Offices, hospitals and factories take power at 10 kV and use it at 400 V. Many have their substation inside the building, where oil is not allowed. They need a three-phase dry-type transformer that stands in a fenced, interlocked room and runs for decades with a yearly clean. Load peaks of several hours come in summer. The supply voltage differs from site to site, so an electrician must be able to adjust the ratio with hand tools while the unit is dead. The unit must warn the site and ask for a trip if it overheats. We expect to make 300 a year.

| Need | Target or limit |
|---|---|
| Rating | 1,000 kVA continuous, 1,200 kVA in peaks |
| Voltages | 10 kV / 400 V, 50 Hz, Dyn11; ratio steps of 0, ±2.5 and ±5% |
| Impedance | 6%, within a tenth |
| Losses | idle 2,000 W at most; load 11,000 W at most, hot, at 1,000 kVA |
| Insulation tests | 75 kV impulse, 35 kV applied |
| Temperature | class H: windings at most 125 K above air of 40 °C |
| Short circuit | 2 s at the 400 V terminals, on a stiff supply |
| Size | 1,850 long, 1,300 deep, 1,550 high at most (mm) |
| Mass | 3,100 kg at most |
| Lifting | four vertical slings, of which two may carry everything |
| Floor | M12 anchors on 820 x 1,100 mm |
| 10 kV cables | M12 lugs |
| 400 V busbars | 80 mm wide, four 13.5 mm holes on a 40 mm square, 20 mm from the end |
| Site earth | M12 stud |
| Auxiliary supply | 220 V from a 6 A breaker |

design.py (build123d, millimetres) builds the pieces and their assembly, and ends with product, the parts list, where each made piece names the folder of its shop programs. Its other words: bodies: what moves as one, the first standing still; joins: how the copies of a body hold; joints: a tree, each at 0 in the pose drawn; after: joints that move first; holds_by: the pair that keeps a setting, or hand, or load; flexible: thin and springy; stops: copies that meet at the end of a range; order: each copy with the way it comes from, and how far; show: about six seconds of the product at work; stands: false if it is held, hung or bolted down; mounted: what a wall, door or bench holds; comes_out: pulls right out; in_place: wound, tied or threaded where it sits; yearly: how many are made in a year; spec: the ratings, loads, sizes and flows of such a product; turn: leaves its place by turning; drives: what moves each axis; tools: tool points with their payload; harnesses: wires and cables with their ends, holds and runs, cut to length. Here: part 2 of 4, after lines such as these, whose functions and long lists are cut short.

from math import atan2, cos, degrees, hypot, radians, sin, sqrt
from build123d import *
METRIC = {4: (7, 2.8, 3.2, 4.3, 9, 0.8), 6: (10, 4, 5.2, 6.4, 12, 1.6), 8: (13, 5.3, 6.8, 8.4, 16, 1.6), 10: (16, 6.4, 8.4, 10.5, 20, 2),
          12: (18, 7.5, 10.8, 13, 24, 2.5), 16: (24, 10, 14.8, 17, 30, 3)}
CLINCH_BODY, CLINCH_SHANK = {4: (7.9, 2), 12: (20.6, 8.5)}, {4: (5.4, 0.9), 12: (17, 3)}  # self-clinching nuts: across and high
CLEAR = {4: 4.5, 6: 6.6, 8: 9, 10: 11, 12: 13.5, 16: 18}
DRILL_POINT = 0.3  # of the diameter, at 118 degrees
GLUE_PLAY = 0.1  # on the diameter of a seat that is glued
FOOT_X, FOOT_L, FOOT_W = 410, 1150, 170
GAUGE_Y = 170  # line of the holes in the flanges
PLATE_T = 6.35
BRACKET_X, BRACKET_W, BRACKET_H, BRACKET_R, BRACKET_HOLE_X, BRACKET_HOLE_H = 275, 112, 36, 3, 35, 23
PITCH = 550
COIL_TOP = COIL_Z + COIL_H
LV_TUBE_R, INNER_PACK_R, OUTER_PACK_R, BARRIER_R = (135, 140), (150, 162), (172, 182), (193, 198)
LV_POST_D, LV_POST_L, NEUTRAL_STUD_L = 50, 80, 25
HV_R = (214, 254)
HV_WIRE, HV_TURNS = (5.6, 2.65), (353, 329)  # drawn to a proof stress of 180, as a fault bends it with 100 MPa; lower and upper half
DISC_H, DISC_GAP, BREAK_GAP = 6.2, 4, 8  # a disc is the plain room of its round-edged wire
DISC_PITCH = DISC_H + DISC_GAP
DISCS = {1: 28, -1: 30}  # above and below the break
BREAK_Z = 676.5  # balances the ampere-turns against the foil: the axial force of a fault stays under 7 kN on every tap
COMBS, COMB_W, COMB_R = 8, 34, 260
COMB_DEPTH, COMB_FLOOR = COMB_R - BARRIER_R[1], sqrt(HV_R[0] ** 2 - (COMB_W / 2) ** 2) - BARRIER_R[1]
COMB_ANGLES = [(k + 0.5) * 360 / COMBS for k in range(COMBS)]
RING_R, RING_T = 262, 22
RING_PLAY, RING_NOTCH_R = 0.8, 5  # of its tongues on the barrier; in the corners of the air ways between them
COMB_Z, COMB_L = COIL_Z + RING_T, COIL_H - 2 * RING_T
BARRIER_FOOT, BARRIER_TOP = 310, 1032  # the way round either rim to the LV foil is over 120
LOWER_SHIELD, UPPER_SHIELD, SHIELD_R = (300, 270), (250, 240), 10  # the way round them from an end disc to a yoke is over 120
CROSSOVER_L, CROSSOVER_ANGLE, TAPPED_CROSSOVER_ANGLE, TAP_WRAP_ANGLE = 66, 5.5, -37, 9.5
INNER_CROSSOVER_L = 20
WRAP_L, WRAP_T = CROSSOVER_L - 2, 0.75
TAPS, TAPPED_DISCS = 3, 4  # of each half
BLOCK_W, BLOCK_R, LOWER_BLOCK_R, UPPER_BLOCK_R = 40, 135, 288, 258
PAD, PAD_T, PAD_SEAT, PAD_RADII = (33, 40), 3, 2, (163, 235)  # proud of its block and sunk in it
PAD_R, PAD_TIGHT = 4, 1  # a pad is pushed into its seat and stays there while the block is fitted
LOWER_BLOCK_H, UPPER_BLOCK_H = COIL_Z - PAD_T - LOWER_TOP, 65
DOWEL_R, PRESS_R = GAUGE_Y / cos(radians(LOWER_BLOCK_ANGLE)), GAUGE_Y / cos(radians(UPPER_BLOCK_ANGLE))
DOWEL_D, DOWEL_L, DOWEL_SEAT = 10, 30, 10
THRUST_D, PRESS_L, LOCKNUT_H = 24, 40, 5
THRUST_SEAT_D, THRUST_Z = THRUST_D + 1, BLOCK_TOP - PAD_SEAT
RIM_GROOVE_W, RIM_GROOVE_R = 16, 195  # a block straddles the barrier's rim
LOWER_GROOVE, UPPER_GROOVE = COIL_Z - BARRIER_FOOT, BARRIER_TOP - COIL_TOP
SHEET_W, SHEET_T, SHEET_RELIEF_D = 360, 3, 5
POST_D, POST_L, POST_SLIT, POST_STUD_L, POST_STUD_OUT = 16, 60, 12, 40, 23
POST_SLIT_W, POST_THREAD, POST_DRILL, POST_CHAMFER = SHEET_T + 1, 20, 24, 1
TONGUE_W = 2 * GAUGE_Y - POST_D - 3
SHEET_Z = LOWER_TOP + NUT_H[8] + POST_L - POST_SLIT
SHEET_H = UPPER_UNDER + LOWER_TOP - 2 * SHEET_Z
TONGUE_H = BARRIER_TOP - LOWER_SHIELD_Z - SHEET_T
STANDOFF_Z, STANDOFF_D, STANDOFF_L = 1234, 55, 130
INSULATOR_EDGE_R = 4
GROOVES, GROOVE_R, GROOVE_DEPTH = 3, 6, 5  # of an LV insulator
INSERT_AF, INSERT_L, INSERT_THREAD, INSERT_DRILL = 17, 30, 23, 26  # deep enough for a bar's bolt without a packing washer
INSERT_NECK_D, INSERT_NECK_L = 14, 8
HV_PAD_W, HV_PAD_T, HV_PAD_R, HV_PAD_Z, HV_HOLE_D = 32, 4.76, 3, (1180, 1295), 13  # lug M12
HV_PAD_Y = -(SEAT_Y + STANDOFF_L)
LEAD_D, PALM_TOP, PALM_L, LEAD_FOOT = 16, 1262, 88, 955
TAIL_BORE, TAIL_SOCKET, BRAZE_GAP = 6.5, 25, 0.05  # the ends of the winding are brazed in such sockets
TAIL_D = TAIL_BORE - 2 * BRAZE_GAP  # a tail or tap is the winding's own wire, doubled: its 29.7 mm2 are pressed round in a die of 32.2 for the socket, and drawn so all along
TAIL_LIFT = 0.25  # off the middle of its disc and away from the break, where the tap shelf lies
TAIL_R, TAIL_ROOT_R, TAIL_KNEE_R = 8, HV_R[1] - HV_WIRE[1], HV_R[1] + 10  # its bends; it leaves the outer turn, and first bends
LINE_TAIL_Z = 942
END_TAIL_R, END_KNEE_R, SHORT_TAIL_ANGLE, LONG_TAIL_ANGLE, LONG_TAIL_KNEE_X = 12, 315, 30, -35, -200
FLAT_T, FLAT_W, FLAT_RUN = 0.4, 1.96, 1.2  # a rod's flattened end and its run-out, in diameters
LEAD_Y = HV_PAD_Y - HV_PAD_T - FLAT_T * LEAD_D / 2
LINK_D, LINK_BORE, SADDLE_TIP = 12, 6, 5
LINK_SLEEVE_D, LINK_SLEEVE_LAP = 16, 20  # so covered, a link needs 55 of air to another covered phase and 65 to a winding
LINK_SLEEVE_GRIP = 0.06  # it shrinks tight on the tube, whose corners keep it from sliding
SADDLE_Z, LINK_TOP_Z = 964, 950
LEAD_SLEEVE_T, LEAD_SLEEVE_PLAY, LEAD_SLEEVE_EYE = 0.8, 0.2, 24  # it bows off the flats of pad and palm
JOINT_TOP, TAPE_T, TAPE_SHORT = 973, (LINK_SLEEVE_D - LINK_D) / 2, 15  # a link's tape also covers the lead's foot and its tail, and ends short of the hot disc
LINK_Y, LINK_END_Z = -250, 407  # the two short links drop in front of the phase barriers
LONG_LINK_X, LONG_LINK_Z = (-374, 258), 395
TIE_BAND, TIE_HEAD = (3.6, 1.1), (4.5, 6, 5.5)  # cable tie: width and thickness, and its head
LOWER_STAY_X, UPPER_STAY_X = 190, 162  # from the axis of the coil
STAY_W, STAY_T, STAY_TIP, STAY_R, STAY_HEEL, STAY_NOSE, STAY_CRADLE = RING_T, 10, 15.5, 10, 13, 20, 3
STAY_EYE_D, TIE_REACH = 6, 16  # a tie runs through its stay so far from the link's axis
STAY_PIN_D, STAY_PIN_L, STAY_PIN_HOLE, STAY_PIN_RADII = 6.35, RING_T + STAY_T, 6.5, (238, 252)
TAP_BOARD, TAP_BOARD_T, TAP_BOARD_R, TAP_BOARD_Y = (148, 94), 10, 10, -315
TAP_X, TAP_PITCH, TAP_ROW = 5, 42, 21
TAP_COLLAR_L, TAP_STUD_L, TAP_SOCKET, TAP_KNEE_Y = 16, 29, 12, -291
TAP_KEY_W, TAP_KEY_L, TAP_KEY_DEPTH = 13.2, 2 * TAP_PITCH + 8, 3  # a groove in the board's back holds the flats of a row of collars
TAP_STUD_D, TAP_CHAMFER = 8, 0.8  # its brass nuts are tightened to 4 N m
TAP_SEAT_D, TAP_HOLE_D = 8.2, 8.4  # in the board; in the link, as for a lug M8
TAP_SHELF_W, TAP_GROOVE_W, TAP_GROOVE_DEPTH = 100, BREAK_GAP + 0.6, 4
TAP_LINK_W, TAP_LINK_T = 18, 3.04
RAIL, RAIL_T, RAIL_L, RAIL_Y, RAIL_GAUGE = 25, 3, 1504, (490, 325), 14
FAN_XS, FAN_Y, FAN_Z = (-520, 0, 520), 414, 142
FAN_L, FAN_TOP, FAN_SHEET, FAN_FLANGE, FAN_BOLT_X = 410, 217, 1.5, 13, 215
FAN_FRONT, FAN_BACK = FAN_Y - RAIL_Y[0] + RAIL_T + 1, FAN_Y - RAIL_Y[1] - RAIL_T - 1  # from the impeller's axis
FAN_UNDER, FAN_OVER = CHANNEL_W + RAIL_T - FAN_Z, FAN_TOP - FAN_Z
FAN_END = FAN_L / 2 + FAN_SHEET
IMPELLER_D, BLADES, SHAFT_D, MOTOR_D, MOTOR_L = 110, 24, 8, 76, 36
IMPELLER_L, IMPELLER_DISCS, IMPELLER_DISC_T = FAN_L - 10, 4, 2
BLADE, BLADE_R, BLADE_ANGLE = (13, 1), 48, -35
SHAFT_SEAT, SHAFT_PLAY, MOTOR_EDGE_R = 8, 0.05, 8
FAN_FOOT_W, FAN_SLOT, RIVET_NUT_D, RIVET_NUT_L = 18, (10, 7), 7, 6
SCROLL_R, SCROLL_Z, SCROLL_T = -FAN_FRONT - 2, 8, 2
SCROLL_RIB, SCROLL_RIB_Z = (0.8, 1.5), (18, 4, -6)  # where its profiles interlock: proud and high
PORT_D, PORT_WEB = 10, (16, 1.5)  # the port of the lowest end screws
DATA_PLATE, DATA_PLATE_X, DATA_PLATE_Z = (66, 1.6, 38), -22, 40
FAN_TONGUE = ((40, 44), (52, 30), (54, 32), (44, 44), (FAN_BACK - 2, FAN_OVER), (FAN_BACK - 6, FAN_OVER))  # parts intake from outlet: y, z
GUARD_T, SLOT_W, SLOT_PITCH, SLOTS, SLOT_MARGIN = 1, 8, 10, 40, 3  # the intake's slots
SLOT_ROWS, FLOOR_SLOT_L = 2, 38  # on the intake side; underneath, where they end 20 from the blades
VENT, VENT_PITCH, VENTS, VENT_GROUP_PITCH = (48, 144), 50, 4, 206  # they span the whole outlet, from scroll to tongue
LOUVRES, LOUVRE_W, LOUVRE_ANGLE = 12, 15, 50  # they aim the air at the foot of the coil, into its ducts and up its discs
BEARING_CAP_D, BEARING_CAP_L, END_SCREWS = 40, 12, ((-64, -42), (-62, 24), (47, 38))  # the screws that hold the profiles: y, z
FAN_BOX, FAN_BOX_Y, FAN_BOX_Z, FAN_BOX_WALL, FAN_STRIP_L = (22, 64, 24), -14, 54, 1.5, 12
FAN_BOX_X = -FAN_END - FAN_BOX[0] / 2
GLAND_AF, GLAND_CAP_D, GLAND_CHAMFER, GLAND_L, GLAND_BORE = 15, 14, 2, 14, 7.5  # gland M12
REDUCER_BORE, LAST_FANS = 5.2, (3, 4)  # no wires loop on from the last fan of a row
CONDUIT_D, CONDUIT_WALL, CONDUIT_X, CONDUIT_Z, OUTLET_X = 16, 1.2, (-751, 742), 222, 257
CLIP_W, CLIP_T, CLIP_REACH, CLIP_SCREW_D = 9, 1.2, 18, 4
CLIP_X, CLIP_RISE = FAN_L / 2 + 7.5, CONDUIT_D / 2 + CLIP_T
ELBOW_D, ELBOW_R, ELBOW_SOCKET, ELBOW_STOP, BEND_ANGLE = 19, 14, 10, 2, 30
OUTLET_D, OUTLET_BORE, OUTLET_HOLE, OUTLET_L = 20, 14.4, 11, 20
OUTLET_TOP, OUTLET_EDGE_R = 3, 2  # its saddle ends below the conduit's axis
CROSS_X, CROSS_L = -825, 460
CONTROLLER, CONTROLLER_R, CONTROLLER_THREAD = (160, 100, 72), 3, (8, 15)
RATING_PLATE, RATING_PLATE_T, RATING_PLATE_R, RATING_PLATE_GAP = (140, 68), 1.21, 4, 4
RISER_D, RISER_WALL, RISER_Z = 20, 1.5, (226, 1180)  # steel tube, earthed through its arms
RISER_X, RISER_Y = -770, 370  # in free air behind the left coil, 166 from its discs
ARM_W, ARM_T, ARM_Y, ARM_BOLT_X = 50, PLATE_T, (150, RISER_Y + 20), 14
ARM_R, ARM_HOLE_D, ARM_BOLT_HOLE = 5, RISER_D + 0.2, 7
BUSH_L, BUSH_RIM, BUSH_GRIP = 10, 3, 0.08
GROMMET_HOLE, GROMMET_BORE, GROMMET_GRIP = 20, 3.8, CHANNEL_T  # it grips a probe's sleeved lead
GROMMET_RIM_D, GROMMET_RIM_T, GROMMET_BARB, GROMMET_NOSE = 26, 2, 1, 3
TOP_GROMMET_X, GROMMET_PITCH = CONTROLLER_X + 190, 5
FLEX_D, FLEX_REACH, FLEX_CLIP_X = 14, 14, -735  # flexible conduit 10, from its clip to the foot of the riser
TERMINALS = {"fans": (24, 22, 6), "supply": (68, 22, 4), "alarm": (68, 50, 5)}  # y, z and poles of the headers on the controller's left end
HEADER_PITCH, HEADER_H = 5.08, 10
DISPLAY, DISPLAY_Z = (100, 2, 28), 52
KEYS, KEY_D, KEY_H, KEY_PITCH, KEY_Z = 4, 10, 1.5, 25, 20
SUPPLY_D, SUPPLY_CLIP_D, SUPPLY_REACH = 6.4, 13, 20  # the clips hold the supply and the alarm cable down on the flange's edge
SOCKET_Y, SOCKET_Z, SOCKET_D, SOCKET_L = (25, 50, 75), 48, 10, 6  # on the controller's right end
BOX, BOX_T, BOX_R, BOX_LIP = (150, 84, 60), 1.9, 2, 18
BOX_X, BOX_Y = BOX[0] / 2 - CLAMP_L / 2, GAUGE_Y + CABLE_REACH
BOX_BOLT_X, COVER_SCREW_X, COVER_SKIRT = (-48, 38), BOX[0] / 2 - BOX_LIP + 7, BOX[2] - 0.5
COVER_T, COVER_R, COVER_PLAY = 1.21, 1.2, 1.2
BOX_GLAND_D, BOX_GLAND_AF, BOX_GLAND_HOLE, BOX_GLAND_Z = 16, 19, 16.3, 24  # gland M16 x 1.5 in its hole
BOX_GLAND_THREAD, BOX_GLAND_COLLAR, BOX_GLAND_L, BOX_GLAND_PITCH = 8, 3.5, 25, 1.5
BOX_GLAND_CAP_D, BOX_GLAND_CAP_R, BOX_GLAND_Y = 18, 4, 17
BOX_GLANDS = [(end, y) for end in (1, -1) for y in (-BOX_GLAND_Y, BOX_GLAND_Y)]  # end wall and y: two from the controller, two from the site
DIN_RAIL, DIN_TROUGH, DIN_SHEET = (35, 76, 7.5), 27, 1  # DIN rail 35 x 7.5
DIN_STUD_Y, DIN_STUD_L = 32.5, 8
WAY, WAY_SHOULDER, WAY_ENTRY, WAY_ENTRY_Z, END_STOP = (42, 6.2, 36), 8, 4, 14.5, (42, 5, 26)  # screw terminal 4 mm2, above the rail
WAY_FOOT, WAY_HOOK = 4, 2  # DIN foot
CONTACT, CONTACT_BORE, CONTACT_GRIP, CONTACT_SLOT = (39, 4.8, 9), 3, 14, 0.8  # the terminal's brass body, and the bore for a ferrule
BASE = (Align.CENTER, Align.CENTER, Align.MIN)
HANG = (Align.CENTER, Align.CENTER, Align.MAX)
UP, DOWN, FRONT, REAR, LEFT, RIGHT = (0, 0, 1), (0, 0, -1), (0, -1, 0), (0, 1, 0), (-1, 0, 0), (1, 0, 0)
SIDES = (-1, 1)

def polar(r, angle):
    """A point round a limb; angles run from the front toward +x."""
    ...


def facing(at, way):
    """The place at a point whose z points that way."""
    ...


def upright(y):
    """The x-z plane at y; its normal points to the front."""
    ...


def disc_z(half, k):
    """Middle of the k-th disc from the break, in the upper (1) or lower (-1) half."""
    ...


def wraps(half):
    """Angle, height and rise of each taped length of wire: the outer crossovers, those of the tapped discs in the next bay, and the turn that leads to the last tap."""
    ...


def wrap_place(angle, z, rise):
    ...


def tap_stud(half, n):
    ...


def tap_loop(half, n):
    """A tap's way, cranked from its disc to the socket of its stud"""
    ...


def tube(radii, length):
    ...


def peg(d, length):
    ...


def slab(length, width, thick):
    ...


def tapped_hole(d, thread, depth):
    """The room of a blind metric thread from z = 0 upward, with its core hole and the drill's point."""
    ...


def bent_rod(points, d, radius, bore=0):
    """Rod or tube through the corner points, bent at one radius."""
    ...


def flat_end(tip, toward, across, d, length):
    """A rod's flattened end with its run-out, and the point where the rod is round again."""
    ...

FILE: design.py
LINE_Z, END_Z = (disc_z(half, DISCS[half] - 1) + half * TAIL_LIFT for half in (1, -1))
LINE_TAIL = [(0, -TAIL_ROOT_R, LINE_Z), (0, -TAIL_KNEE_R, LINE_Z), (0, LEAD_Y, LINE_TAIL_Z), (0, LEAD_Y, LEAD_FOOT + TAIL_SOCKET)]


def short_tail(root=TAIL_ROOT_R, socket=TAIL_SOCKET):
    """From the outer turn of the bottom disc into the short link on its right."""
    return [*((*polar(r, SHORT_TAIL_ANGLE), END_Z) for r in (root, END_KNEE_R)), *((PITCH / 2, LINK_Y, z) for z in (END_Z, LINK_END_Z + socket))]


def long_tail(root=TAIL_ROOT_R, socket=TAIL_SOCKET):
    """From the outer turn of the right coil's bottom disc into the long link."""
    return [*((*polar(r, LONG_TAIL_ANGLE), END_Z) for r in (root, END_KNEE_R)), *((x, LEAD_Y, LONG_LINK_Z) for x in (LONG_TAIL_KNEE_X, LONG_LINK_X[1] - PITCH - socket))]


def hv_winding(half, tail, bend):
    """Continuous discs about the break, linked by crossovers inside and outside in turn; the outer turn runs free where it is taped.
    Three taps and the tail are brought out from the outer turns as the discs are wound, so that no joint lies in a disc."""
    inner, outer = HV_R
    high, thick = HV_WIRE
    with BuildPart() as part:
        with BuildSketch(Plane.YZ):
            with Locations(*(((inner + outer) / 2, disc_z(half, k) - BREAK_Z) for k in range(DISCS[half]))):
                Rectangle(outer - inner, DISC_H)
        revolve(axis=Axis.Z)
        for climb in (0, DISC_PITCH):
            with Locations(*(Rot(0, 0, angle) * Pos(0, -outer, z - BREAK_Z) for angle, z, rise in wraps(half) if rise == climb)):
                Box(CROSSOVER_L, 2 * (thick + 2 * WRAP_T), DISC_PITCH + climb, mode=Mode.SUBTRACT)
        with Locations(*(wrap_place(angle, z - BREAK_Z, rise) for angle, z, rise in wraps(half))):
            Box(CROSSOVER_L + thick, thick, high)
        with Locations(*((0, -inner - thick, disc_z(half, k + 0.5) - BREAK_Z) for k in range(0, DISCS[half], 2))):
            Box(INNER_CROSSOVER_L, thick, DISC_PITCH)
        with Locations((0, 0, -BREAK_Z)):
            add([bent_rod(tail, TAIL_D, bend), *(bent_rod(tap_loop(half, n), TAIL_D, TAIL_R) for n in range(TAPS))])
    return part.part


def make_upper_hv_winding():
    return hv_winding(1, LINE_TAIL, TAIL_R)


def make_lower_hv_winding():
    return hv_winding(-1, short_tail(), END_TAIL_R)


def make_right_lower_hv_winding():
    return hv_winding(-1, long_tail(), END_TAIL_R)


def tail_wrap(tail):
    """Mica-glass tape for 12 kV, from the disc to the mouth of the link."""
    return bent_rod(tail(HV_R[1], 0), LINK_D, END_TAIL_R, TAIL_D)


def make_short_tail_wrap():
    return tail_wrap(short_tail)


def make_long_tail_wrap():
    return tail_wrap(long_tail)


COMB_SLOTS = sorted(disc_z(half, k) - COMB_Z for half in SIDES for k in range(DISCS[half]))


def make_comb():
    """Its back lies on the barrier at y = 0; a disc's first turn bears where the round end of its slot begins."""
    with BuildPart() as part:
        with BuildSketch(Plane.YZ):
            Rectangle(COMB_DEPTH, COMB_L, align=(Align.MAX, Align.MIN))
            with Locations(*((-COMB_FLOOR - COMB_DEPTH / 2, z) for z in COMB_SLOTS)):
                SlotCenterToCenter(COMB_DEPTH, DISC_H, mode=Mode.SUBTRACT)
        extrude(amount=COMB_W / 2, both=True)
    return part.part


def make_crossover_wrap():
    """Aramid tape, half-lapped round the wire along x."""
    high, thick = HV_WIRE
    with BuildPart() as part:
        with BuildSketch(Plane.YZ):
            RectangleRounded(thick + 2 * WRAP_T, high + 2 * WRAP_T, WRAP_T)
            Rectangle(thick, high, mode=Mode.SUBTRACT)
        extrude(amount=WRAP_L / 2, both=True)
    return part.part


def stay_pins(x):
    """How far in front of the coil's axis the two pins of a stay at x stand."""
    return [round(sqrt(r ** 2 - x ** 2)) for r in STAY_PIN_RADII]


RING_HOLES = [(x, -out) for x in (LOWER_STAY_X, UPPER_STAY_X) for out in stay_pins(x)]


def make_end_ring():
    """A tongue on each comb centres it on the barrier; between them the duct behind the discs is open. All rings are drilled alike for the link stays"""
    with BuildPart() as part:
        with BuildSketch() as outline:
            Circle(RING_R)
            Circle(HV_R[0], mode=Mode.SUBTRACT)
            with PolarLocations(BARRIER_R[1] + RING_PLAY, COMBS, COMB_ANGLES[0]):
                Rectangle(COMB_DEPTH / 2, COMB_W, align=(Align.MIN, Align.CENTER))
            roots = [corner for corner in outline.edges().filter_by(GeomType.LINE).vertices() if round(hypot(corner.X, corner.Y)) == HV_R[0]]
            fillet(roots, RING_NOTCH_R)
            with Locations(*RING_HOLES):
                Circle(STAY_PIN_HOLE / 2, mode=Mode.SUBTRACT)
        extrude(amount=RING_T)
    return part.part


def make_yoke_shield(size):
    """Covers a yoke across its window: the lower one lies on its yoke, the upper one on the barriers' rims."""
    with BuildPart() as part:
        with BuildSketch():
            RectangleRounded(*size, SHIELD_R)
        extrude(amount=SHEET_T)
    return part.part


def block(reach, height, pads, groove):
    """A radial block in front of the coil's axis, with the seats of a low-voltage and a high-voltage pad, and a round-bottomed groove between them."""
    with BuildPart() as part:
        with Locations((0, -BLOCK_R)):
            Box(BLOCK_W, reach - BLOCK_R, height, align=(Align.CENTER, Align.MAX, Align.MIN))
        with BuildSketch(Plane.XY.offset(pads)):
            with Locations(*((0, -r) for r in PAD_RADII)):
                RectangleRounded(PAD[0] - PAD_TIGHT, PAD[1] - PAD_TIGHT, PAD_R)
        extrude(amount=PAD_SEAT, both=True, mode=Mode.SUBTRACT)
        with BuildSketch(Plane.YZ):
            with Locations((-RIM_GROOVE_R, pads)):
                SlotOverall(2 * groove, RIM_GROOVE_W, rotation=90)
        extrude(amount=BLOCK_W / 2, both=True, mode=Mode.SUBTRACT)
    return part.part


def make_lower_block():
    with BuildPart() as part:
        add(block(LOWER_BLOCK_R, LOWER_BLOCK_H, LOWER_BLOCK_H, LOWER_GROOVE))
        with Locations((0, -DOWEL_R)):
            Cylinder((DOWEL_D + GLUE_PLAY) / 2, DOWEL_L - DOWEL_SEAT, align=BASE, mode=Mode.SUBTRACT)
    return part.part


def make_upper_block():
    """Its plies stand upright; the pressure screw bends it with 12 MPa, 20 at the root of the groove."""
    with BuildPart() as part:
        add(block(UPPER_BLOCK_R, UPPER_BLOCK_H, 0, UPPER_GROOVE))
        with Locations((0, -PRESS_R, UPPER_BLOCK_H)):  # seat of the thrust disc
            Cylinder(THRUST_SEAT_D / 2, PAD_SEAT, align=HANG, mode=Mode.SUBTRACT)
    return part.part


def make_thrust_disc():
    return peg(THRUST_D, PLATE_T)


def make_coil_pad():
    with BuildPart() as part:
        with BuildSketch():
            RectangleRounded(*PAD, PAD_R)
        extrude(amount=PAD_T + PAD_SEAT)
    return part.part


def make_phase_barrier():
    """Its corners stand in the posts' slits; the tongues between the posts keep it from sliding, and reach from yoke shield to yoke shield."""
    with BuildPart() as part:
        with BuildSketch():
            Rectangle(SHEET_W, SHEET_H)
            with Locations((0, BARRIER_TOP - SHEET_Z - SHEET_H / 2)):
                Rectangle(TONGUE_W, TONGUE_H, align=(Align.CENTER, Align.MAX))
            with GridLocations(TONGUE_W, SHEET_H, 2, 2):
                Circle(SHEET_RELIEF_D / 2, mode=Mode.SUBTRACT)
        extrude(amount=SHEET_T)
    return part.part


def make_barrier_post():
    with BuildPart() as part:
        Cylinder(POST_D / 2, POST_L, align=BASE)
        chamfer(part.edges().filter_by(GeomType.CIRCLE), POST_CHAMFER)
        add(tapped_hole(8, POST_THREAD, POST_DRILL), mode=Mode.SUBTRACT)
        with Locations((0, 0, POST_L)):
            Box(POST_SLIT_W, POST_D, POST_SLIT, align=HANG, mode=Mode.SUBTRACT)
    return part.part


# ---------------------------------------------------------------- connections
def insert_blank():
    with BuildPart() as part:
        with BuildSketch():
            RegularPolygon(INSERT_AF / 2, 6, major_radius=False)
        extrude(amount=INSERT_L)
        with Locations((0, 0, (INSERT_L - INSERT_NECK_L) / 2)):
            add(tube((INSERT_NECK_D / 2, INSERT_AF), INSERT_NECK_L), mode=Mode.SUBTRACT)
    return part.part


def make_insert():
    with BuildPart() as part:
        add(insert_blank())
        add(tapped_hole(10, INSERT_THREAD, INSERT_DRILL), mode=Mode.SUBTRACT)
    return part.part


def insert_places(length):
    return Pos(), Pos(0, 0, length) * Rot(180, 0, 0)


def insulator(d, length, grooves=0):
    with BuildPart() as part:
        Cylinder(d / 2, length, align=BASE)
        fillet(part.edges().filter_by(GeomType.CIRCLE), INSULATOR_EDGE_R)
        for k in range(grooves):
            with Locations((0, 0, length * (k + 1) / (grooves + 1))):
                Torus(d / 2 + GROOVE_R - GROOVE_DEPTH, GROOVE_R, mode=Mode.SUBTRACT)
        with Locations(*insert_places(length)):
            add(insert_blank(), mode=Mode.SUBTRACT)
    return part.part


def make_hv_standoff():
    return insulator(STANDOFF_D, STANDOFF_L)


def make_lv_insulator():
    return insulator(LV_POST_D, LV_POST_L, GROOVES)


def make_hv_pad():
    """About the standoff's bolt; the upper hole takes a cable lug M12."""
    low, high = (z - STANDOFF_Z for z in HV_PAD_Z)
    with BuildPart() as part:
        with BuildSketch():
            with Locations((0, low)):
                RectangleRounded(HV_PAD_W, high - low, HV_PAD_R, align=(Align.CENTER, Align.MIN))
            Circle(CLEAR[10] / 2, mode=Mode.SUBTRACT)
            with Locations((0, high - HV_PAD_W / 2)):
                Circle(HV_HOLE_D / 2, mode=Mode.SUBTRACT)
        extrude(amount=HV_PAD_T)
    return part.part


def saddled(*points):
    """A delta link's way, from its saddle on the terminal lead."""
    axis = Vector(0, LEAD_Y, SADDLE_Z)
    return [axis + (Vector(points[0]) - axis).normalized() * SADDLE_TIP, *map(Vector, points)]


# Corner points from tip to tip, about the axis of the coil that the lead or link belongs to
TERMINAL_LEAD = [(0, LEAD_Y, PALM_TOP), (0, LEAD_Y, LEAD_FOOT)]
SHORT_LINK = saddled(*((-PITCH / 2, LINK_Y, z) for z in (LINK_TOP_Z, LINK_END_Z)))
LONG_LINK = saddled((LONG_LINK_X[0] + PITCH, LEAD_Y, LINK_TOP_Z), *((x + PITCH, LEAD_Y, LONG_LINK_Z) for x in LONG_LINK_X))


def tail_socket():
    """The drilled room for a tail, from its mouth at z = 0 upward."""
    with BuildPart() as part:
        Cylinder(TAIL_BORE / 2, TAIL_SOCKET, align=BASE)
        with Locations((0, 0, TAIL_SOCKET)):
            Cone(TAIL_BORE / 2, 0, DRILL_POINT * TAIL_BORE, align=BASE)
    return part.part


def make_terminal_lead():
    """Copper rod from the pad down to a socket for the tail of the top disc."""
    top, foot = TERMINAL_LEAD
    palm, start = flat_end(top, foot, RIGHT, LEAD_D, PALM_L)
    with BuildPart() as part:
        add(palm)
        with Locations(foot):
            Cylinder(LEAD_D / 2, start.Z - LEAD_FOOT, align=BASE)
        with Locations(facing((0, LEAD_Y, STANDOFF_Z), FRONT)):
            Hole(CLEAR[10] / 2)
        with Locations(foot):
            add(tail_socket(), mode=Mode.SUBTRACT)
    return part.part


def terminal_hull(grown, rod_d):
    """Pad, palm and run-out, grown by so much, on a rod that ends above the delta link."""
    tip = Plane(TERMINAL_LEAD[0], x_dir=RIGHT, z_dir=DOWN)
    neck = tip.offset(PALM_L + FLAT_RUN * LEAD_D)
    with BuildPart() as part:
        with BuildSketch(tip.offset(PALM_L)) as flat:
            with Locations((0, -HV_PAD_T / 2)):
                RectangleRounded(HV_PAD_W + 2 * grown, FLAT_T * LEAD_D + HV_PAD_T + 2 * grown, grown)
        with BuildSketch(neck):
            RectangleRounded(LEAD_D + 2 * grown, LEAD_D + 2 * grown, LEAD_D / 2)
        loft()
        extrude(flat.sketch, amount=PALM_L, dir=UP)
        with Locations(neck):
            Cylinder(rod_d / 2, neck.origin.Z - JOINT_TOP, align=BASE)
    return part.part


def make_lead_sleeve():
    """Heat-shrink tube, slid down over the pad when the last braze has cooled; it shrinks tight on the rod, and is cut away for the standoff and the washer."""
    with BuildPart() as part:
        add(terminal_hull(LEAD_SLEEVE_T + LEAD_SLEEVE_PLAY, LEAD_D + 2 * LEAD_SLEEVE_T))
        add(terminal_hull(LEAD_SLEEVE_PLAY, LEAD_D - LINK_SLEEVE_GRIP), mode=Mode.SUBTRACT)
        with Locations((0, HV_PAD_Y, STANDOFF_Z - STANDOFF_D / 2)):
            Box(STANDOFF_D, LEAD_D, PALM_L, align=(Align.CENTER, Align.MIN, Align.MIN), mode=Mode.SUBTRACT)
        with Locations(facing((0, LEAD_Y, STANDOFF_Z), FRONT)):
            Hole(LEAD_SLEEVE_EYE / 2)
    return part.part


def leg_plane(link, k):
    """Where the k-th straight of a delta link begins, with z along it."""
    along = link[k + 1] - link[k]
    return Plane(link[k], x_dir=along.cross(Vector(REAR)), z_dir=along)


def leg_ends(link, k):
    """The planes of its two saw cuts in its own coordinates: square at the link's ends, mitred at its corners."""
    ways = [(b - a).normalized() for a, b in zip(link, link[1:])]
    ways = [ways[0], *ways, ways[-1]]
    return [Plane(leg_plane(link, k).location.inverse() * Plane(link[n], z_dir=ways[n] + ways[n + 1]).location) for n in (k, k + 1)]


def saddle(link):
    """The terminal lead's axis in the coordinates of the link's first straight."""
    return Plane(leg_plane(link, 0).location.inverse() * Pos(0, LEAD_Y, SADDLE_Z) * Rot(0, 0, -90))


def link_tube(link, k):
    """One straight of a delta link: copper tube; the last is drilled out at its end as the socket for a tail."""
    start, end = leg_ends(link, k)
    with BuildPart() as part:
        with Locations((0, 0, -LINK_D)):
            add(tube((LINK_BORE / 2, LINK_D / 2), end.origin.Z + 2 * LINK_D))
        split(bisect_by=start, keep=Keep.TOP)
        split(bisect_by=end, keep=Keep.BOTTOM)
        if k == 0:
            with Locations(saddle(link)):
                Cylinder(LEAD_D / 2, 2 * LINK_D, mode=Mode.SUBTRACT)
        if k == len(link) - 2:
            with Locations(facing(end.origin, DOWN)):
                add(tail_socket(), mode=Mode.SUBTRACT)
    return part.part


def make_short_link_arm():
    return link_tube(SHORT_LINK, 0)


def make_short_link_drop():
    return link_tube(SHORT_LINK, 1)


def make_long_link_arm():
    return link_tube(LONG_LINK, 0)


def make_long_link_drop():
    return link_tube(LONG_LINK, 1)


def make_long_link_run():
    return link_tube(LONG_LINK, 2)


def make_link_sleeve(link):
    """Heat-shrink tape, wound on when the joints are made: from the top disc's tail, over the terminal lead's foot, along the link and on to the bottom tail's wrap."""
    end = link[-1] + (link[-1] - link[-2]).normalized() * LINK_SLEEVE_LAP
    knee, bend = map(Vector, LINE_TAIL[1:3])
    foot = TERMINAL_LEAD[-1]
    with BuildPart() as part:
        with BuildLine() as path:
            Polyline(*link[:-1], end)
        with BuildSketch(leg_plane(link, 0)):
            Circle(LINK_SLEEVE_D / 2)
            Circle((LINK_D - LINK_SLEEVE_GRIP) / 2, mode=Mode.SUBTRACT)
        sweep(path=path.wire(), transition=Transition.RIGHT)
        with Locations((0, LEAD_Y, JOINT_TOP)):
            Cylinder(LEAD_D / 2 + TAPE_T, JOINT_TOP - LEAD_FOOT + TAPE_T, rotation=(0, 0, -90), align=HANG)
            Cylinder(LEAD_D / 2, JOINT_TOP - LEAD_FOOT, rotation=(0, 0, -90), align=HANG, mode=Mode.SUBTRACT)
            Hole((TAIL_D + TAPE_T) / 2, TAIL_SOCKET)
        with Locations(leg_plane(link, 0)):
            Cylinder(LINK_D / 2, LINK_D, align=BASE, mode=Mode.SUBTRACT)
        add(bent_rod([knee + (bend - knee).normalized() * TAPE_SHORT, bend, foot], TAIL_D + 2 * TAPE_T, TAIL_R, TAIL_D))
    return part.part


def make_link_tie(reach=0):
    """Binds a link's sleeve; with a reach it runs on toward -y, through the eye of a stay."""
    width, thick = TIE_BAND
    with BuildPart() as part:
        with BuildSketch():
            for grown, mode in ((thick, Mode.ADD), (0, Mode.SUBTRACT)):
                Circle(LINK_SLEEVE_D / 2 + grown, mode=mode)
                if reach:
                    Rectangle(LINK_SLEEVE_D + 2 * grown, reach + grown, align=(Align.CENTER, Align.MAX), mode=mode)
        extrude(amount=width / 2, both=True)
        with Locations((0, LINK_SLEEVE_D / 2 + thick / 2)):
            Box(TIE_HEAD[1], TIE_HEAD[0], TIE_HEAD[2], align=(Align.CENTER, Align.MIN, Align.CENTER))
    return part.part


ARM_SLOPE = (SADDLE_Z - LINK_TOP_Z) / LONG_LINK[1].X
UPPER_STAY_Z = SADDLE_Z - ARM_SLOPE * UPPER_STAY_X
# A stay's eye, from the link's axis: the edges of the tie bear in it, and the upper tie leans with the arm
LOWER_EYE, UPPER_EYE = (TIE_REACH + sqrt(STAY_EYE_D ** 2 - (TIE_BAND[0] + lean * STAY_TIP) ** 2) / 2 for lean in (0, ARM_SLOPE))
LOWER_RISE, UPPER_RISE = LONG_LINK_Z - COMB_Z, COIL_TOP - RING_T - UPPER_STAY_Z
# A stay lies with x from the coil's axis to the front and y from its ring toward the link. Its holes: mouth, way, diameter and depth
LOWER_STAY_HOLES = [*(((out, 0, 0), REAR, STAY_PIN_HOLE, STAY_T) for out in stay_pins(LOWER_STAY_X)),
                    ((STAY_TIP / 2 - LEAD_Y, LOWER_RISE - LOWER_EYE, 0), LEFT, STAY_EYE_D, STAY_TIP)]
UPPER_STAY_HOLES = [*(((out, 0, 0), REAR, STAY_PIN_HOLE, STAY_TIP) for out in stay_pins(UPPER_STAY_X)),
                    ((-LEAD_Y - UPPER_EYE, UPPER_RISE - STAY_TIP / 2, 0), REAR, STAY_EYE_D, STAY_TIP)]


def link_stay(outline, holes):
    with BuildPart() as part:
        extrude(outline, STAY_W / 2, UP, both=True)
        for mouth, way, d, depth in holes:
            with Locations(facing(mouth, way)):
                Cylinder(d / 2, depth, align=BASE, mode=Mode.SUBTRACT)
    return part.part


def make_lower_link_stay():
    """Lies on a lower end ring, passes 10 under that coil's taped tail and rises to a cradle for the long link"""
    heel, inner, outer = stay_pins(LOWER_STAY_X)[0] - STAY_HEEL, -LEAD_Y - STAY_TIP / 2, -LEAD_Y + STAY_TIP / 2
    top = LOWER_RISE - LINK_SLEEVE_D / 2 + STAY_CRADLE
    with BuildSketch() as outline:
        Polygon((heel, 0), (outer, 0), (outer, top), (inner, top), (inner, STAY_T), (heel, STAY_T), align=None)
        fillet(outline.vertices().sort_by_distance((inner, STAY_T, 0))[0], STAY_R)
        fillet(outline.vertices().sort_by_distance((outer, 0, 0))[0], STAY_R + STAY_T)
        with Locations((-LEAD_Y, LOWER_RISE)):
            Circle(LINK_SLEEVE_D / 2, mode=Mode.SUBTRACT)
    return link_stay(outline.sketch, LOWER_STAY_HOLES)


def make_upper_link_stay():
    """Cranked from under the left coil's upper end ring to the back of the long link's arm."""
    first, last = stay_pins(UPPER_STAY_X)
    tip, crank = -LEAD_Y - LINK_SLEEVE_D / 2, UPPER_RISE - STAY_TIP / 2
    side = [(first - STAY_HEEL, 0), (last + STAY_NOSE, 0), (tip - STAY_NOSE, crank), (tip, crank)]
    with BuildSketch() as outline:
        Polygon(*side, *((x, y + STAY_TIP) for x, y in reversed(side)), align=None)
        fillet(outline.vertices().sort_by(Axis.X)[2:-2], STAY_R)
    return link_stay(outline.sketch, UPPER_STAY_HOLES)


def make_stay_pin():
    return peg(STAY_PIN_D, STAY_PIN_L)


TAP_KEYS = [(x - TAP_X, z - BREAK_Z) for x, z in (tap_stud(half, 1) for half in SIDES)]


def make_tap_board():
    with BuildPart() as part:
        with BuildSketch():
            RectangleRounded(*TAP_BOARD, TAP_BOARD_R)
            with Locations(*((x - TAP_X, z - BREAK_Z) for x, z in (tap_stud(half, n) for half in SIDES for n in range(TAPS)))):
                Circle(TAP_SEAT_D / 2, mode=Mode.SUBTRACT)
        extrude(amount=TAP_BOARD_T)
        with BuildSketch():  # takes the shelf's edge
            SlotCenterToCenter(TAP_SHELF_W, TAP_GROOVE_W)
        extrude(amount=TAP_GROOVE_DEPTH, mode=Mode.SUBTRACT)
        with BuildSketch():
            with Locations(*TAP_KEYS):
                SlotCenterToCenter(TAP_KEY_L, TAP_KEY_W)
        extrude(amount=TAP_KEY_DEPTH, mode=Mode.SUBTRACT)
    return part.part


def make_tap_shelf():
    """Bonded into the break between the two halves of the winding; it carries the tap board against the spanner"""
    return slab(TAP_SHELF_W, BREAK_GAP, TAP_GROOVE_DEPTH - TAP_BOARD_Y - HV_R[0])


def make_tap_stud():
    """M8, with a hexagon collar that is keyed in the board's back and takes the tap's loop."""
    with BuildPart() as part:
        with BuildSketch():
            RegularPolygon(METRIC[TAP_STUD_D][0] / 2, 6, major_radius=False)
        extrude(amount=-TAP_COLLAR_L)
        Cylinder(TAP_STUD_D / 2, TAP_STUD_L, align=BASE)
        chamfer(part.edges().sort_by(Axis.Z)[-1], TAP_CHAMFER)
        with Locations((0, 0, -TAP_COLLAR_L)):
            Cylinder(TAIL_BORE / 2, TAP_SOCKET, align=BASE, mode=Mode.SUBTRACT)
    return part.part


def make_tap_link():
    span = hypot(TAP_PITCH / 2, 2 * TAP_ROW)
    with BuildPart() as part:
        with BuildSketch():
            SlotCenterToCenter(span, TAP_LINK_W, rotation=90)
            with GridLocations(0, span, 1, 2):
                Circle(TAP_HOLE_D / 2, mode=Mode.SUBTRACT)
        extrude(amount=TAP_LINK_T)
    return part.part


# ---------------------------------------------------------------- cooling and control
def make_fan_rail():
    with BuildPart() as part:
        with BuildSketch(Plane.YZ):
            Rectangle(RAIL, RAIL_T, align=Align.MIN)
            Rectangle(RAIL_T, RAIL, align=Align.MIN)
        extrude(amount=RAIL_L / 2, both=True)
        with Locations(*((x + s * FAN_BOLT_X, RAIL_GAUGE) for x in FAN_XS for s in SIDES), *((s * FOOT_X, RAIL_GAUGE) for s in SIDES)):
            Hole(CLEAR[6] / 2)
    return part.part


def fan_box():
    """A fan's terminal box below z = 0, with its gland above and the terminal strip at its far end"""
    width, length, height = FAN_BOX
    with BuildPart() as part:
        Box(width, height, length, align=HANG)
        with Locations((0, 0, -FAN_BOX_WALL)):
            Box(width - 2 * FAN_BOX_WALL, height - 2 * FAN_BOX_WALL, length - FAN_STRIP_L - FAN_BOX_WALL, align=HANG, mode=Mode.SUBTRACT)
        Cylinder(GLAND_CAP_D / 2, GLAND_L, align=BASE)
        chamfer(part.edges().sort_by(Axis.Z)[-1], GLAND_CHAMFER)
        with BuildSketch():
            RegularPolygon(GLAND_AF / 2, 6, major_radius=False)
        extrude(amount=GLAND_L / 2)
        with Locations((0, 0, GLAND_L)):
            Hole(GLAND_BORE / 2, GLAND_L + 2 * FAN_BOX_WALL)
    return part.part

def make_fan_case():
    """Bought: two flanged end plates joined by the tongue, the motor at -x and a bearing at +x."""
    depth, height = FAN_BACK - FAN_FRONT, FAN_OVER - FAN_UNDER
    with BuildPart() as part:
        with Locations((FAN_L / 2, FAN_FRONT, FAN_UNDER)):
            Box(FAN_FLANGE, depth, height, align=Align.MIN)
            Box(FAN_FOOT_W, depth, FAN_SHEET, align=Align.MIN)
        with Locations((FAN_END, FAN_FRONT + FAN_SHEET, FAN_UNDER + FAN_SHEET)):
            Box(FAN_FLANGE, depth, height, align=Align.MIN, mode=Mode.SUBTRACT)
        with BuildSketch(Plane.XY.offset(FAN_UNDER)):
            with Locations((FAN_BOLT_X, FAN_Y - RAIL_Y[0] + RAIL_GAUGE), (FAN_BOLT_X, FAN_Y - RAIL_Y[1] - RAIL_GAUGE)):
                SlotOverall(*FAN_SLOT, rotation=90)
        extrude(amount=FAN_SHEET, mode=Mode.SUBTRACT)
        with Locations(facing((CLIP_X, FAN_FRONT, CONDUIT_Z - CLIP_REACH - FAN_Z), REAR)):  # rivet nut M4
            Cylinder(RIVET_NUT_D / 2, RIVET_NUT_L, align=BASE)
            Cylinder(CLIP_SCREW_D / 2, RIVET_NUT_L, align=BASE, mode=Mode.SUBTRACT)
        with Locations(*(facing((FAN_END, y, z), RIGHT) for y, z in END_SCREWS)):
            add(pan_head())
        mirror(about=Plane.YZ)
        with BuildSketch(Plane.YZ):
            Polygon(*FAN_TONGUE, align=None)
        extrude(amount=FAN_L / 2, both=True)
        for way, d, length in ((LEFT, MOTOR_D, MOTOR_L), (RIGHT, BEARING_CAP_D, BEARING_CAP_L)):
            with Locations(facing((way[0] * FAN_END, 0, 0), way)):
                Cylinder(d / 2, length, align=BASE)
        fillet(part.edges().sort_by(Axis.X)[0], MOTOR_EDGE_R)
        with Locations(facing((FAN_BOX_X, FAN_BOX_Y, FAN_BOX_Z), FRONT)):
            add(fan_box())
        Cylinder(SHAFT_D / 2, 2 * (FAN_END + SHAFT_SEAT), rotation=(0, 90, 0), mode=Mode.SUBTRACT)
    return part.part


def make_fan_scroll():
    proud, high = SCROLL_RIB
    with BuildPart() as part:
        with BuildSketch(Plane.YZ):
            with Locations((0, SCROLL_Z)):
                Circle(SCROLL_R)
                Circle(SCROLL_R - SCROLL_T, mode=Mode.SUBTRACT)
                Rectangle(SCROLL_R, SCROLL_R, align=Align.MAX, mode=Mode.INTERSECT)
            with Locations((-SCROLL_R, SCROLL_Z)):
                Rectangle(SCROLL_T, FAN_OVER - SCROLL_Z, align=Align.MIN)
            with Locations(*((-SCROLL_R - proud, z) for z in SCROLL_RIB_Z)):
                Rectangle(proud + 0.9 * SCROLL_T, high, align=Align.MIN)
            with Locations(END_SCREWS[0]):
                Circle(PORT_D / 2)
                Rectangle(*PORT_WEB, align=(Align.MIN, Align.CENTER))
        extrude(amount=FAN_L / 2, both=True)
        with Locations((DATA_PLATE_X, -SCROLL_R, DATA_PLATE_Z)):
            Box(*DATA_PLATE)
    return part.part


def make_fan_guard():
    """Louvred over the outlet; it runs on down the intake side and under it"""
    floor, middle = SCROLL_Z - SCROLL_R - FAN_OVER, (FAN_FRONT + FAN_BACK) / 2
    row_pitch = (-floor - SLOT_MARGIN) / SLOT_ROWS
    with BuildPart() as part:
        with BuildSketch():
            with Locations((0, middle)):
                Rectangle(2 * FAN_END, FAN_BACK - FAN_FRONT)
                with GridLocations(VENT_GROUP_PITCH, 0, 2, 1), GridLocations(VENT_PITCH, 0, VENTS, 1):
                    Rectangle(*VENT, mode=Mode.SUBTRACT)
        extrude(amount=GUARD_T)
        with BuildSketch(Plane.YZ):
            with Locations((middle, 0)), GridLocations(VENT[1] / (LOUVRES + 1), 0, LOUVRES, 1):
                Rectangle(LOUVRE_W, GUARD_T, rotation=LOUVRE_ANGLE, align=(Align.MAX, Align.MIN))
        extrude(amount=(VENT_GROUP_PITCH + VENTS * VENT_PITCH) / 2, both=True)
        with BuildSketch(upright(FAN_BACK)):
            with Locations((0, floor / 2)):
                Rectangle(FAN_L, -floor)
                with GridLocations(SLOT_PITCH, row_pitch, SLOTS, SLOT_ROWS):
                    Rectangle(SLOT_W, row_pitch - SLOT_MARGIN, mode=Mode.SUBTRACT)
        extrude(amount=GUARD_T)
        with BuildSketch(Plane.XY.offset(floor)):
            Rectangle(FAN_L, FAN_BACK, align=(Align.CENTER, Align.MIN))
            with Locations((0, FAN_BACK - SLOT_MARGIN - FLOOR_SLOT_L / 2)), GridLocations(SLOT_PITCH, 0, SLOTS, 1):
                Rectangle(SLOT_W, FLOOR_SLOT_L, mode=Mode.SUBTRACT)
        extrude(amount=GUARD_T)
    return part.part


def make_fan_impeller():
    with BuildPart() as part:
        with BuildSketch(Plane.YZ):
            with PolarLocations(BLADE_R, BLADES):
                Rectangle(*BLADE, rotation=BLADE_ANGLE)
        extrude(amount=IMPELLER_L / 2, both=True)
        with GridLocations(IMPELLER_L / (IMPELLER_DISCS - 1), 0, IMPELLER_DISCS, 1):
            Cylinder(IMPELLER_D / 2, IMPELLER_DISC_T, rotation=(0, 90, 0))
        with Locations(*(facing((way[0] * IMPELLER_L / 2, 0, 0), way) for way in (LEFT, RIGHT))):
            Cylinder((SHAFT_D - SHAFT_PLAY) / 2, FAN_END + SHAFT_SEAT - 2 * SHAFT_PLAY - IMPELLER_L / 2, align=BASE)
    return part.part


def make_gland_reducer():
    return tube((REDUCER_BORE / 2, GLAND_BORE / 2), GLAND_L)


def conduit(ends, outlets=()):
    """Conduit 16 along x, with outlet holes underneath."""
    with BuildPart() as part:
        with Locations(facing((ends[0], 0, 0), RIGHT)):
            add(tube((CONDUIT_D / 2 - CONDUIT_WALL, CONDUIT_D / 2), ends[1] - ends[0]))
        for x in outlets:
            with Locations((x, 0)):
                Cylinder(OUTLET_HOLE / 2, CONDUIT_D, align=HANG, mode=Mode.SUBTRACT)
    return part.part


def make_fan_conduit():
    return conduit(CONDUIT_X, (-OUTLET_X, OUTLET_X))


def make_cross_conduit():
    return conduit((-CROSS_L / 2, CROSS_L / 2))


def make_conduit_outlet():
    with BuildPart() as part:
        with Locations((0, 0, -OUTLET_TOP)):
            Cylinder(OUTLET_D / 2, OUTLET_L - OUTLET_TOP, align=HANG)
        fillet(part.edges().sort_by(Axis.Z)[0], OUTLET_EDGE_R)
        Hole(OUTLET_BORE / 2)
        Cylinder(CONDUIT_D / 2, 2 * OUTLET_D, rotation=(0, -90, 0), mode=Mode.SUBTRACT)
    return part.part


def make_elbow(angle):
    """Fitting for conduit 16, which ends at the origin and runs on to +x; it turns toward +y."""
    with BuildPart() as part:
        with BuildLine() as path:
            socket = Line((ELBOW_SOCKET, 0), (-ELBOW_STOP, 0))
            arc = JernArc(socket @ 1, socket % 1, ELBOW_R, -angle)
            Line(arc @ 1, arc @ 1 + (arc % 1) * 2 * ELBOW_SOCKET)
        with BuildSketch(Plane.YZ.offset(ELBOW_SOCKET)):
            Circle(ELBOW_D / 2)
            Circle(CONDUIT_D / 2 - CONDUIT_WALL, mode=Mode.SUBTRACT)
        sweep(path=path.wire())
        with Locations(facing((0, 0, 0), RIGHT)):
            Cylinder((CONDUIT_D + GLUE_PLAY) / 2, ELBOW_SOCKET, align=BASE, mode=Mode.SUBTRACT)
    return part.part


def make_clip(d=CONDUIT_D, reach=CLIP_REACH):
    """P-clip on z = 0 with its screw at the origin; what it holds runs along x."""
    with BuildPart() as part:
        with BuildSketch(Plane.YZ):
            with Locations((-CLIP_W / 2, 0)):
                Rectangle(reach + CLIP_W / 2, CLIP_T, align=Align.MIN)
            with Locations((reach, d / 2 + CLIP_T)):
                Circle(d / 2 + CLIP_T)
                Circle(d / 2, mode=Mode.SUBTRACT)
        extrude(amount=CLIP_W / 2, both=True)
        Hole(CLEAR[4] / 2)
    return part.part


def make_riser():
    return tube((RISER_D / 2 - RISER_WALL, RISER_D / 2), RISER_Z[1] - RISER_Z[0])


def make_riser_arm():
    """Welded round the riser, and bolted to the inside of a flange"""
    with BuildPart() as part:
        with BuildSketch():
            with Locations((0, ARM_Y[0])):
                RectangleRounded(ARM_W, ARM_Y[1] - ARM_Y[0], ARM_R, align=(Align.CENTER, Align.MIN))
            with Locations((0, RISER_Y)):
                Circle(ARM_HOLE_D / 2, mode=Mode.SUBTRACT)
            with Locations(*((s * ARM_BOLT_X, GAUGE_Y) for s in SIDES)):
                Circle(ARM_BOLT_HOLE / 2, mode=Mode.SUBTRACT)
        extrude(amount=ARM_T)
    return part.part


def make_riser_bush():
    """Pushed into the riser's end, at z = 0; it grips the flexible conduit and keeps it off the cut edge."""
    with BuildPart() as part:
        Cylinder(RISER_D / 2, BUSH_RIM, align=BASE)
        Cylinder((RISER_D + BUSH_GRIP) / 2 - RISER_WALL, BUSH_L, align=HANG)
        Hole(FLEX_D / 2)
        fillet(part.edges().group_by(Axis.Z)[-1].sort_by(SortBy.RADIUS)[0], BUSH_RIM - 1)
    return part.part


def make_controller():
    """Bought; its back lies at y = 0, display and keys face +y"""
    (width, depth, _), (bolt, deep) = CONTROLLER, CONTROLLER_THREAD
    with BuildPart() as part:
        Box(*CONTROLLER, align=(Align.CENTER, Align.MIN, Align.MIN))
        fillet(part.edges().filter_by(Axis.Y), CONTROLLER_R)
        with Locations((0, depth, DISPLAY_Z)):
            Box(*DISPLAY, mode=Mode.SUBTRACT)
        with Locations(facing((0, depth, KEY_Z), REAR)), GridLocations(KEY_PITCH, 0, KEYS, 1):
            Cylinder(KEY_D / 2, KEY_H, align=BASE)
        with Locations(*(facing((width / 2, y, SOCKET_Z), RIGHT) for y in SOCKET_Y)):  # M8 sockets of the probes
            Cylinder(SOCKET_D / 2, SOCKET_L, align=BASE)
        for y, z, poles in TERMINALS.values():
            with Locations(facing((-width / 2, y, z), LEFT)):
                Box((poles + 1) * HEADER_PITCH, HEADER_H, SOCKET_L, align=BASE)
        with Locations(*(facing((s * BRACKET_HOLE_X, 0, BRACKET_HOLE_H), REAR) for s in SIDES)):
            Cylinder(bolt / 2, deep, align=BASE, mode=Mode.SUBTRACT)
    return part.part


def make_rating_plate():
    with BuildPart() as part:
        with BuildSketch():
            with Locations((0, RATING_PLATE_GAP - BRACKET_HOLE_H)):
                RectangleRounded(*RATING_PLATE, RATING_PLATE_R, align=(Align.CENTER, Align.MIN))
            with GridLocations(2 * BRACKET_HOLE_X, 0, 2, 1):
                Circle(CLEAR[8] / 2, mode=Mode.SUBTRACT)
        extrude(amount=RATING_PLATE_T)
    return part.part


def make_grommet(bore=GROMMET_BORE, cables=1):
    """Pushed through a channel's wall from its flat side, at z = 0."""
    with BuildPart() as part:
        Cylinder(GROMMET_RIM_D / 2, GROMMET_RIM_T, align=BASE)
        Cylinder(GROMMET_HOLE / 2, GROMMET_GRIP, align=HANG)
        with Locations((0, 0, -GROMMET_GRIP)):
            Cone(GROMMET_HOLE / 2 - GROMMET_BARB, GROMMET_HOLE / 2 + GROMMET_BARB, GROMMET_NOSE, align=HANG)
        with GridLocations(0, GROMMET_PITCH, 1, cables):
            Hole(bore / 2)
    return part.part


BOX_FLOOR_HOLES = [*((x, GAUGE_Y - BOX_Y, CLEAR[6]) for x in BOX_BOLT_X), *((0, s * DIN_STUD_Y, 4) for s in SIDES)]
BOX_GLAND_PLACES = [facing((end * BOX[0] / 2, y, BOX_GLAND_Z), (end, 0, 0)) for end, y in BOX_GLANDS]


def make_terminal_box():
    """Floor and end walls in one sheet, with a lip on each wall for the cover's nuts."""
    length, width, height = BOX
    with BuildPart() as part:
        with BuildSketch(Plane.XZ):
            with Locations((0, height / 2)):
                RectangleRounded(length, height, BOX_R + BOX_T)
                RectangleRounded(length - 2 * BOX_T, height - 2 * BOX_T, BOX_R, mode=Mode.SUBTRACT)
                Rectangle(length - 2 * BOX_LIP, height, align=(Align.CENTER, Align.MIN), mode=Mode.SUBTRACT)
        extrude(amount=width / 2, both=True)
        for x, y, d in BOX_FLOOR_HOLES:
            with Locations((x, y)):
                Hole(d / 2, BOX_T)
        with Locations(*BOX_GLAND_PLACES):
            Hole(BOX_GLAND_HOLE / 2, BOX_T)
        with Locations(*((s * COVER_SCREW_X, 0, height) for s in SIDES)):
            Hole(CLINCH_SHANK[4][0] / 2, BOX_T)
    return part.part


def make_box_cover():
    """Top and sides of the terminal box; it lies on the lips at z = 0."""
    inside = BOX[1] + 2 * COVER_PLAY
    with BuildPart() as part:
        with BuildSketch(Plane.YZ):
            with Locations((0, -COVER_SKIRT)):
                RectangleRounded(inside + 2 * COVER_T, 2 * (COVER_SKIRT + COVER_T), COVER_R + COVER_T)
                RectangleRounded(inside, 2 * COVER_SKIRT, COVER_R, mode=Mode.SUBTRACT)
                Rectangle(2 * inside, 2 * COVER_SKIRT, align=(Align.CENTER, Align.MAX), mode=Mode.SUBTRACT)
        extrude(amount=BOX[0] / 2, both=True)
        with GridLocations(2 * COVER_SCREW_X, 0, 2, 1):
            Hole(CLEAR[4] / 2)
    return part.part


def make_box_gland():
    with BuildPart() as part:
        Cylinder(BOX_GLAND_D / 2, BOX_GLAND_THREAD, align=HANG)
        Cylinder(BOX_GLAND_CAP_D / 2, BOX_GLAND_L, align=BASE)
        fillet(part.edges().sort_by(Axis.Z)[-1], BOX_GLAND_CAP_R)
        for z, height in ((0, BOX_GLAND_COLLAR), (2 * BOX_GLAND_COLLAR, BOX_GLAND_L / 2)):
            with BuildSketch(Plane.XY.offset(z)):
                RegularPolygon(BOX_GLAND_AF / 2, 6, major_radius=False)
            extrude(amount=height)
        Hole(SUPPLY_D / 2)
    return part.part


def make_gland_nut():
    with BuildPart() as part:
        with BuildSketch():
            RegularPolygon(BOX_GLAND_AF / 2, 6, major_radius=False)
            Circle(BOX_GLAND_D / 2, mode=Mode.SUBTRACT)
        extrude(amount=BOX_GLAND_COLLAR)
    return part.part


def make_din_rail():
    width, length, height = DIN_RAIL
    with BuildPart() as part:
        Box(DIN_TROUGH, length, height, align=BASE)
        with Locations((0, 0, height)):
            Box(width, length, DIN_SHEET, align=HANG)
            Box(DIN_TROUGH - 2 * DIN_SHEET, length, height - DIN_SHEET, align=HANG, mode=Mode.SUBTRACT)
        with GridLocations(0, 2 * DIN_STUD_Y, 1, 2):
            Hole(CLEAR[4] / 2)
    return part.part


def rail_block(length, width, height):
    """A block that lies on the DIN rail's lips at z = 0 and hooks behind them."""
    with BuildPart() as part:
        Box(length, width, height, align=BASE)
        chamfer(part.edges().filter_by(Axis.Y).group_by(Axis.Z)[-1], WAY_SHOULDER)
        Box(length, width, WAY_FOOT, align=HANG)
        Box(DIN_RAIL[0] + 0.2, width, DIN_SHEET + 0.1, align=HANG, mode=Mode.SUBTRACT)
        Box(DIN_RAIL[0] - 2 * WAY_HOOK, width, WAY_FOOT, align=HANG, mode=Mode.SUBTRACT)
    return part.part


def contact_blank(earthed):
    """A terminal's body with its two screws; that of the earth terminal reaches down to the rail."""
    length, width, height = CONTACT
    top = WAY_ENTRY_Z + height / 2
    with BuildPart() as part:
        with Locations((0, 0, top)):
            Box(length, width, top if earthed else height, align=HANG)
            with GridLocations(2 * WAY_SHOULDER, 0, 2, 1):
                Cylinder(WAY_ENTRY / 2, WAY[2] - WAY_SHOULDER - top, align=BASE)
    return part.part


def wire_entries(length):
    return [facing((s * length / 2, 0, WAY_ENTRY_Z), (s, 0, 0)) for s in SIDES]


def make_terminal_contact(earthed=False):
    with BuildPart() as part:
        add(contact_blank(earthed))
        with Locations(*wire_entries(CONTACT[0])):
            Hole(CONTACT_BORE / 2, CONTACT_GRIP)
        with Locations((0, 0, WAY[2] - WAY_SHOULDER)):
            Box(CONTACT[0], CONTACT_SLOT, CONTACT_SLOT, align=HANG, mode=Mode.SUBTRACT)
    return part.part


def make_rail_terminal(earthed=False):
    with BuildPart() as part:
        add(rail_block(*WAY))
        add(contact_blank(earthed), mode=Mode.SUBTRACT)
        with Locations(*wire_entries(WAY[0]), *(Pos(s * WAY_SHOULDER, 0, WAY[2]) for s in SIDES)):
            Hole(WAY_ENTRY / 2, WAY_SHOULDER)
    return part.part


def make_end_stop():
    return rail_block(*END_STOP)


# ---------------------------------------------------------------- standard parts
def hexagon(d, height):
    across = METRIC[d][0]
    with BuildPart() as part:
        Cylinder(0.58 * across, height, align=BASE)
        chamfer(part.edges().filter_by(GeomType.CIRCLE), 0.07 * across)
        with BuildSketch():
            RegularPolygon(across / 2, 6, major_radius=False)
        extrude(amount=height, mode=Mode.INTERSECT)
    return part.part
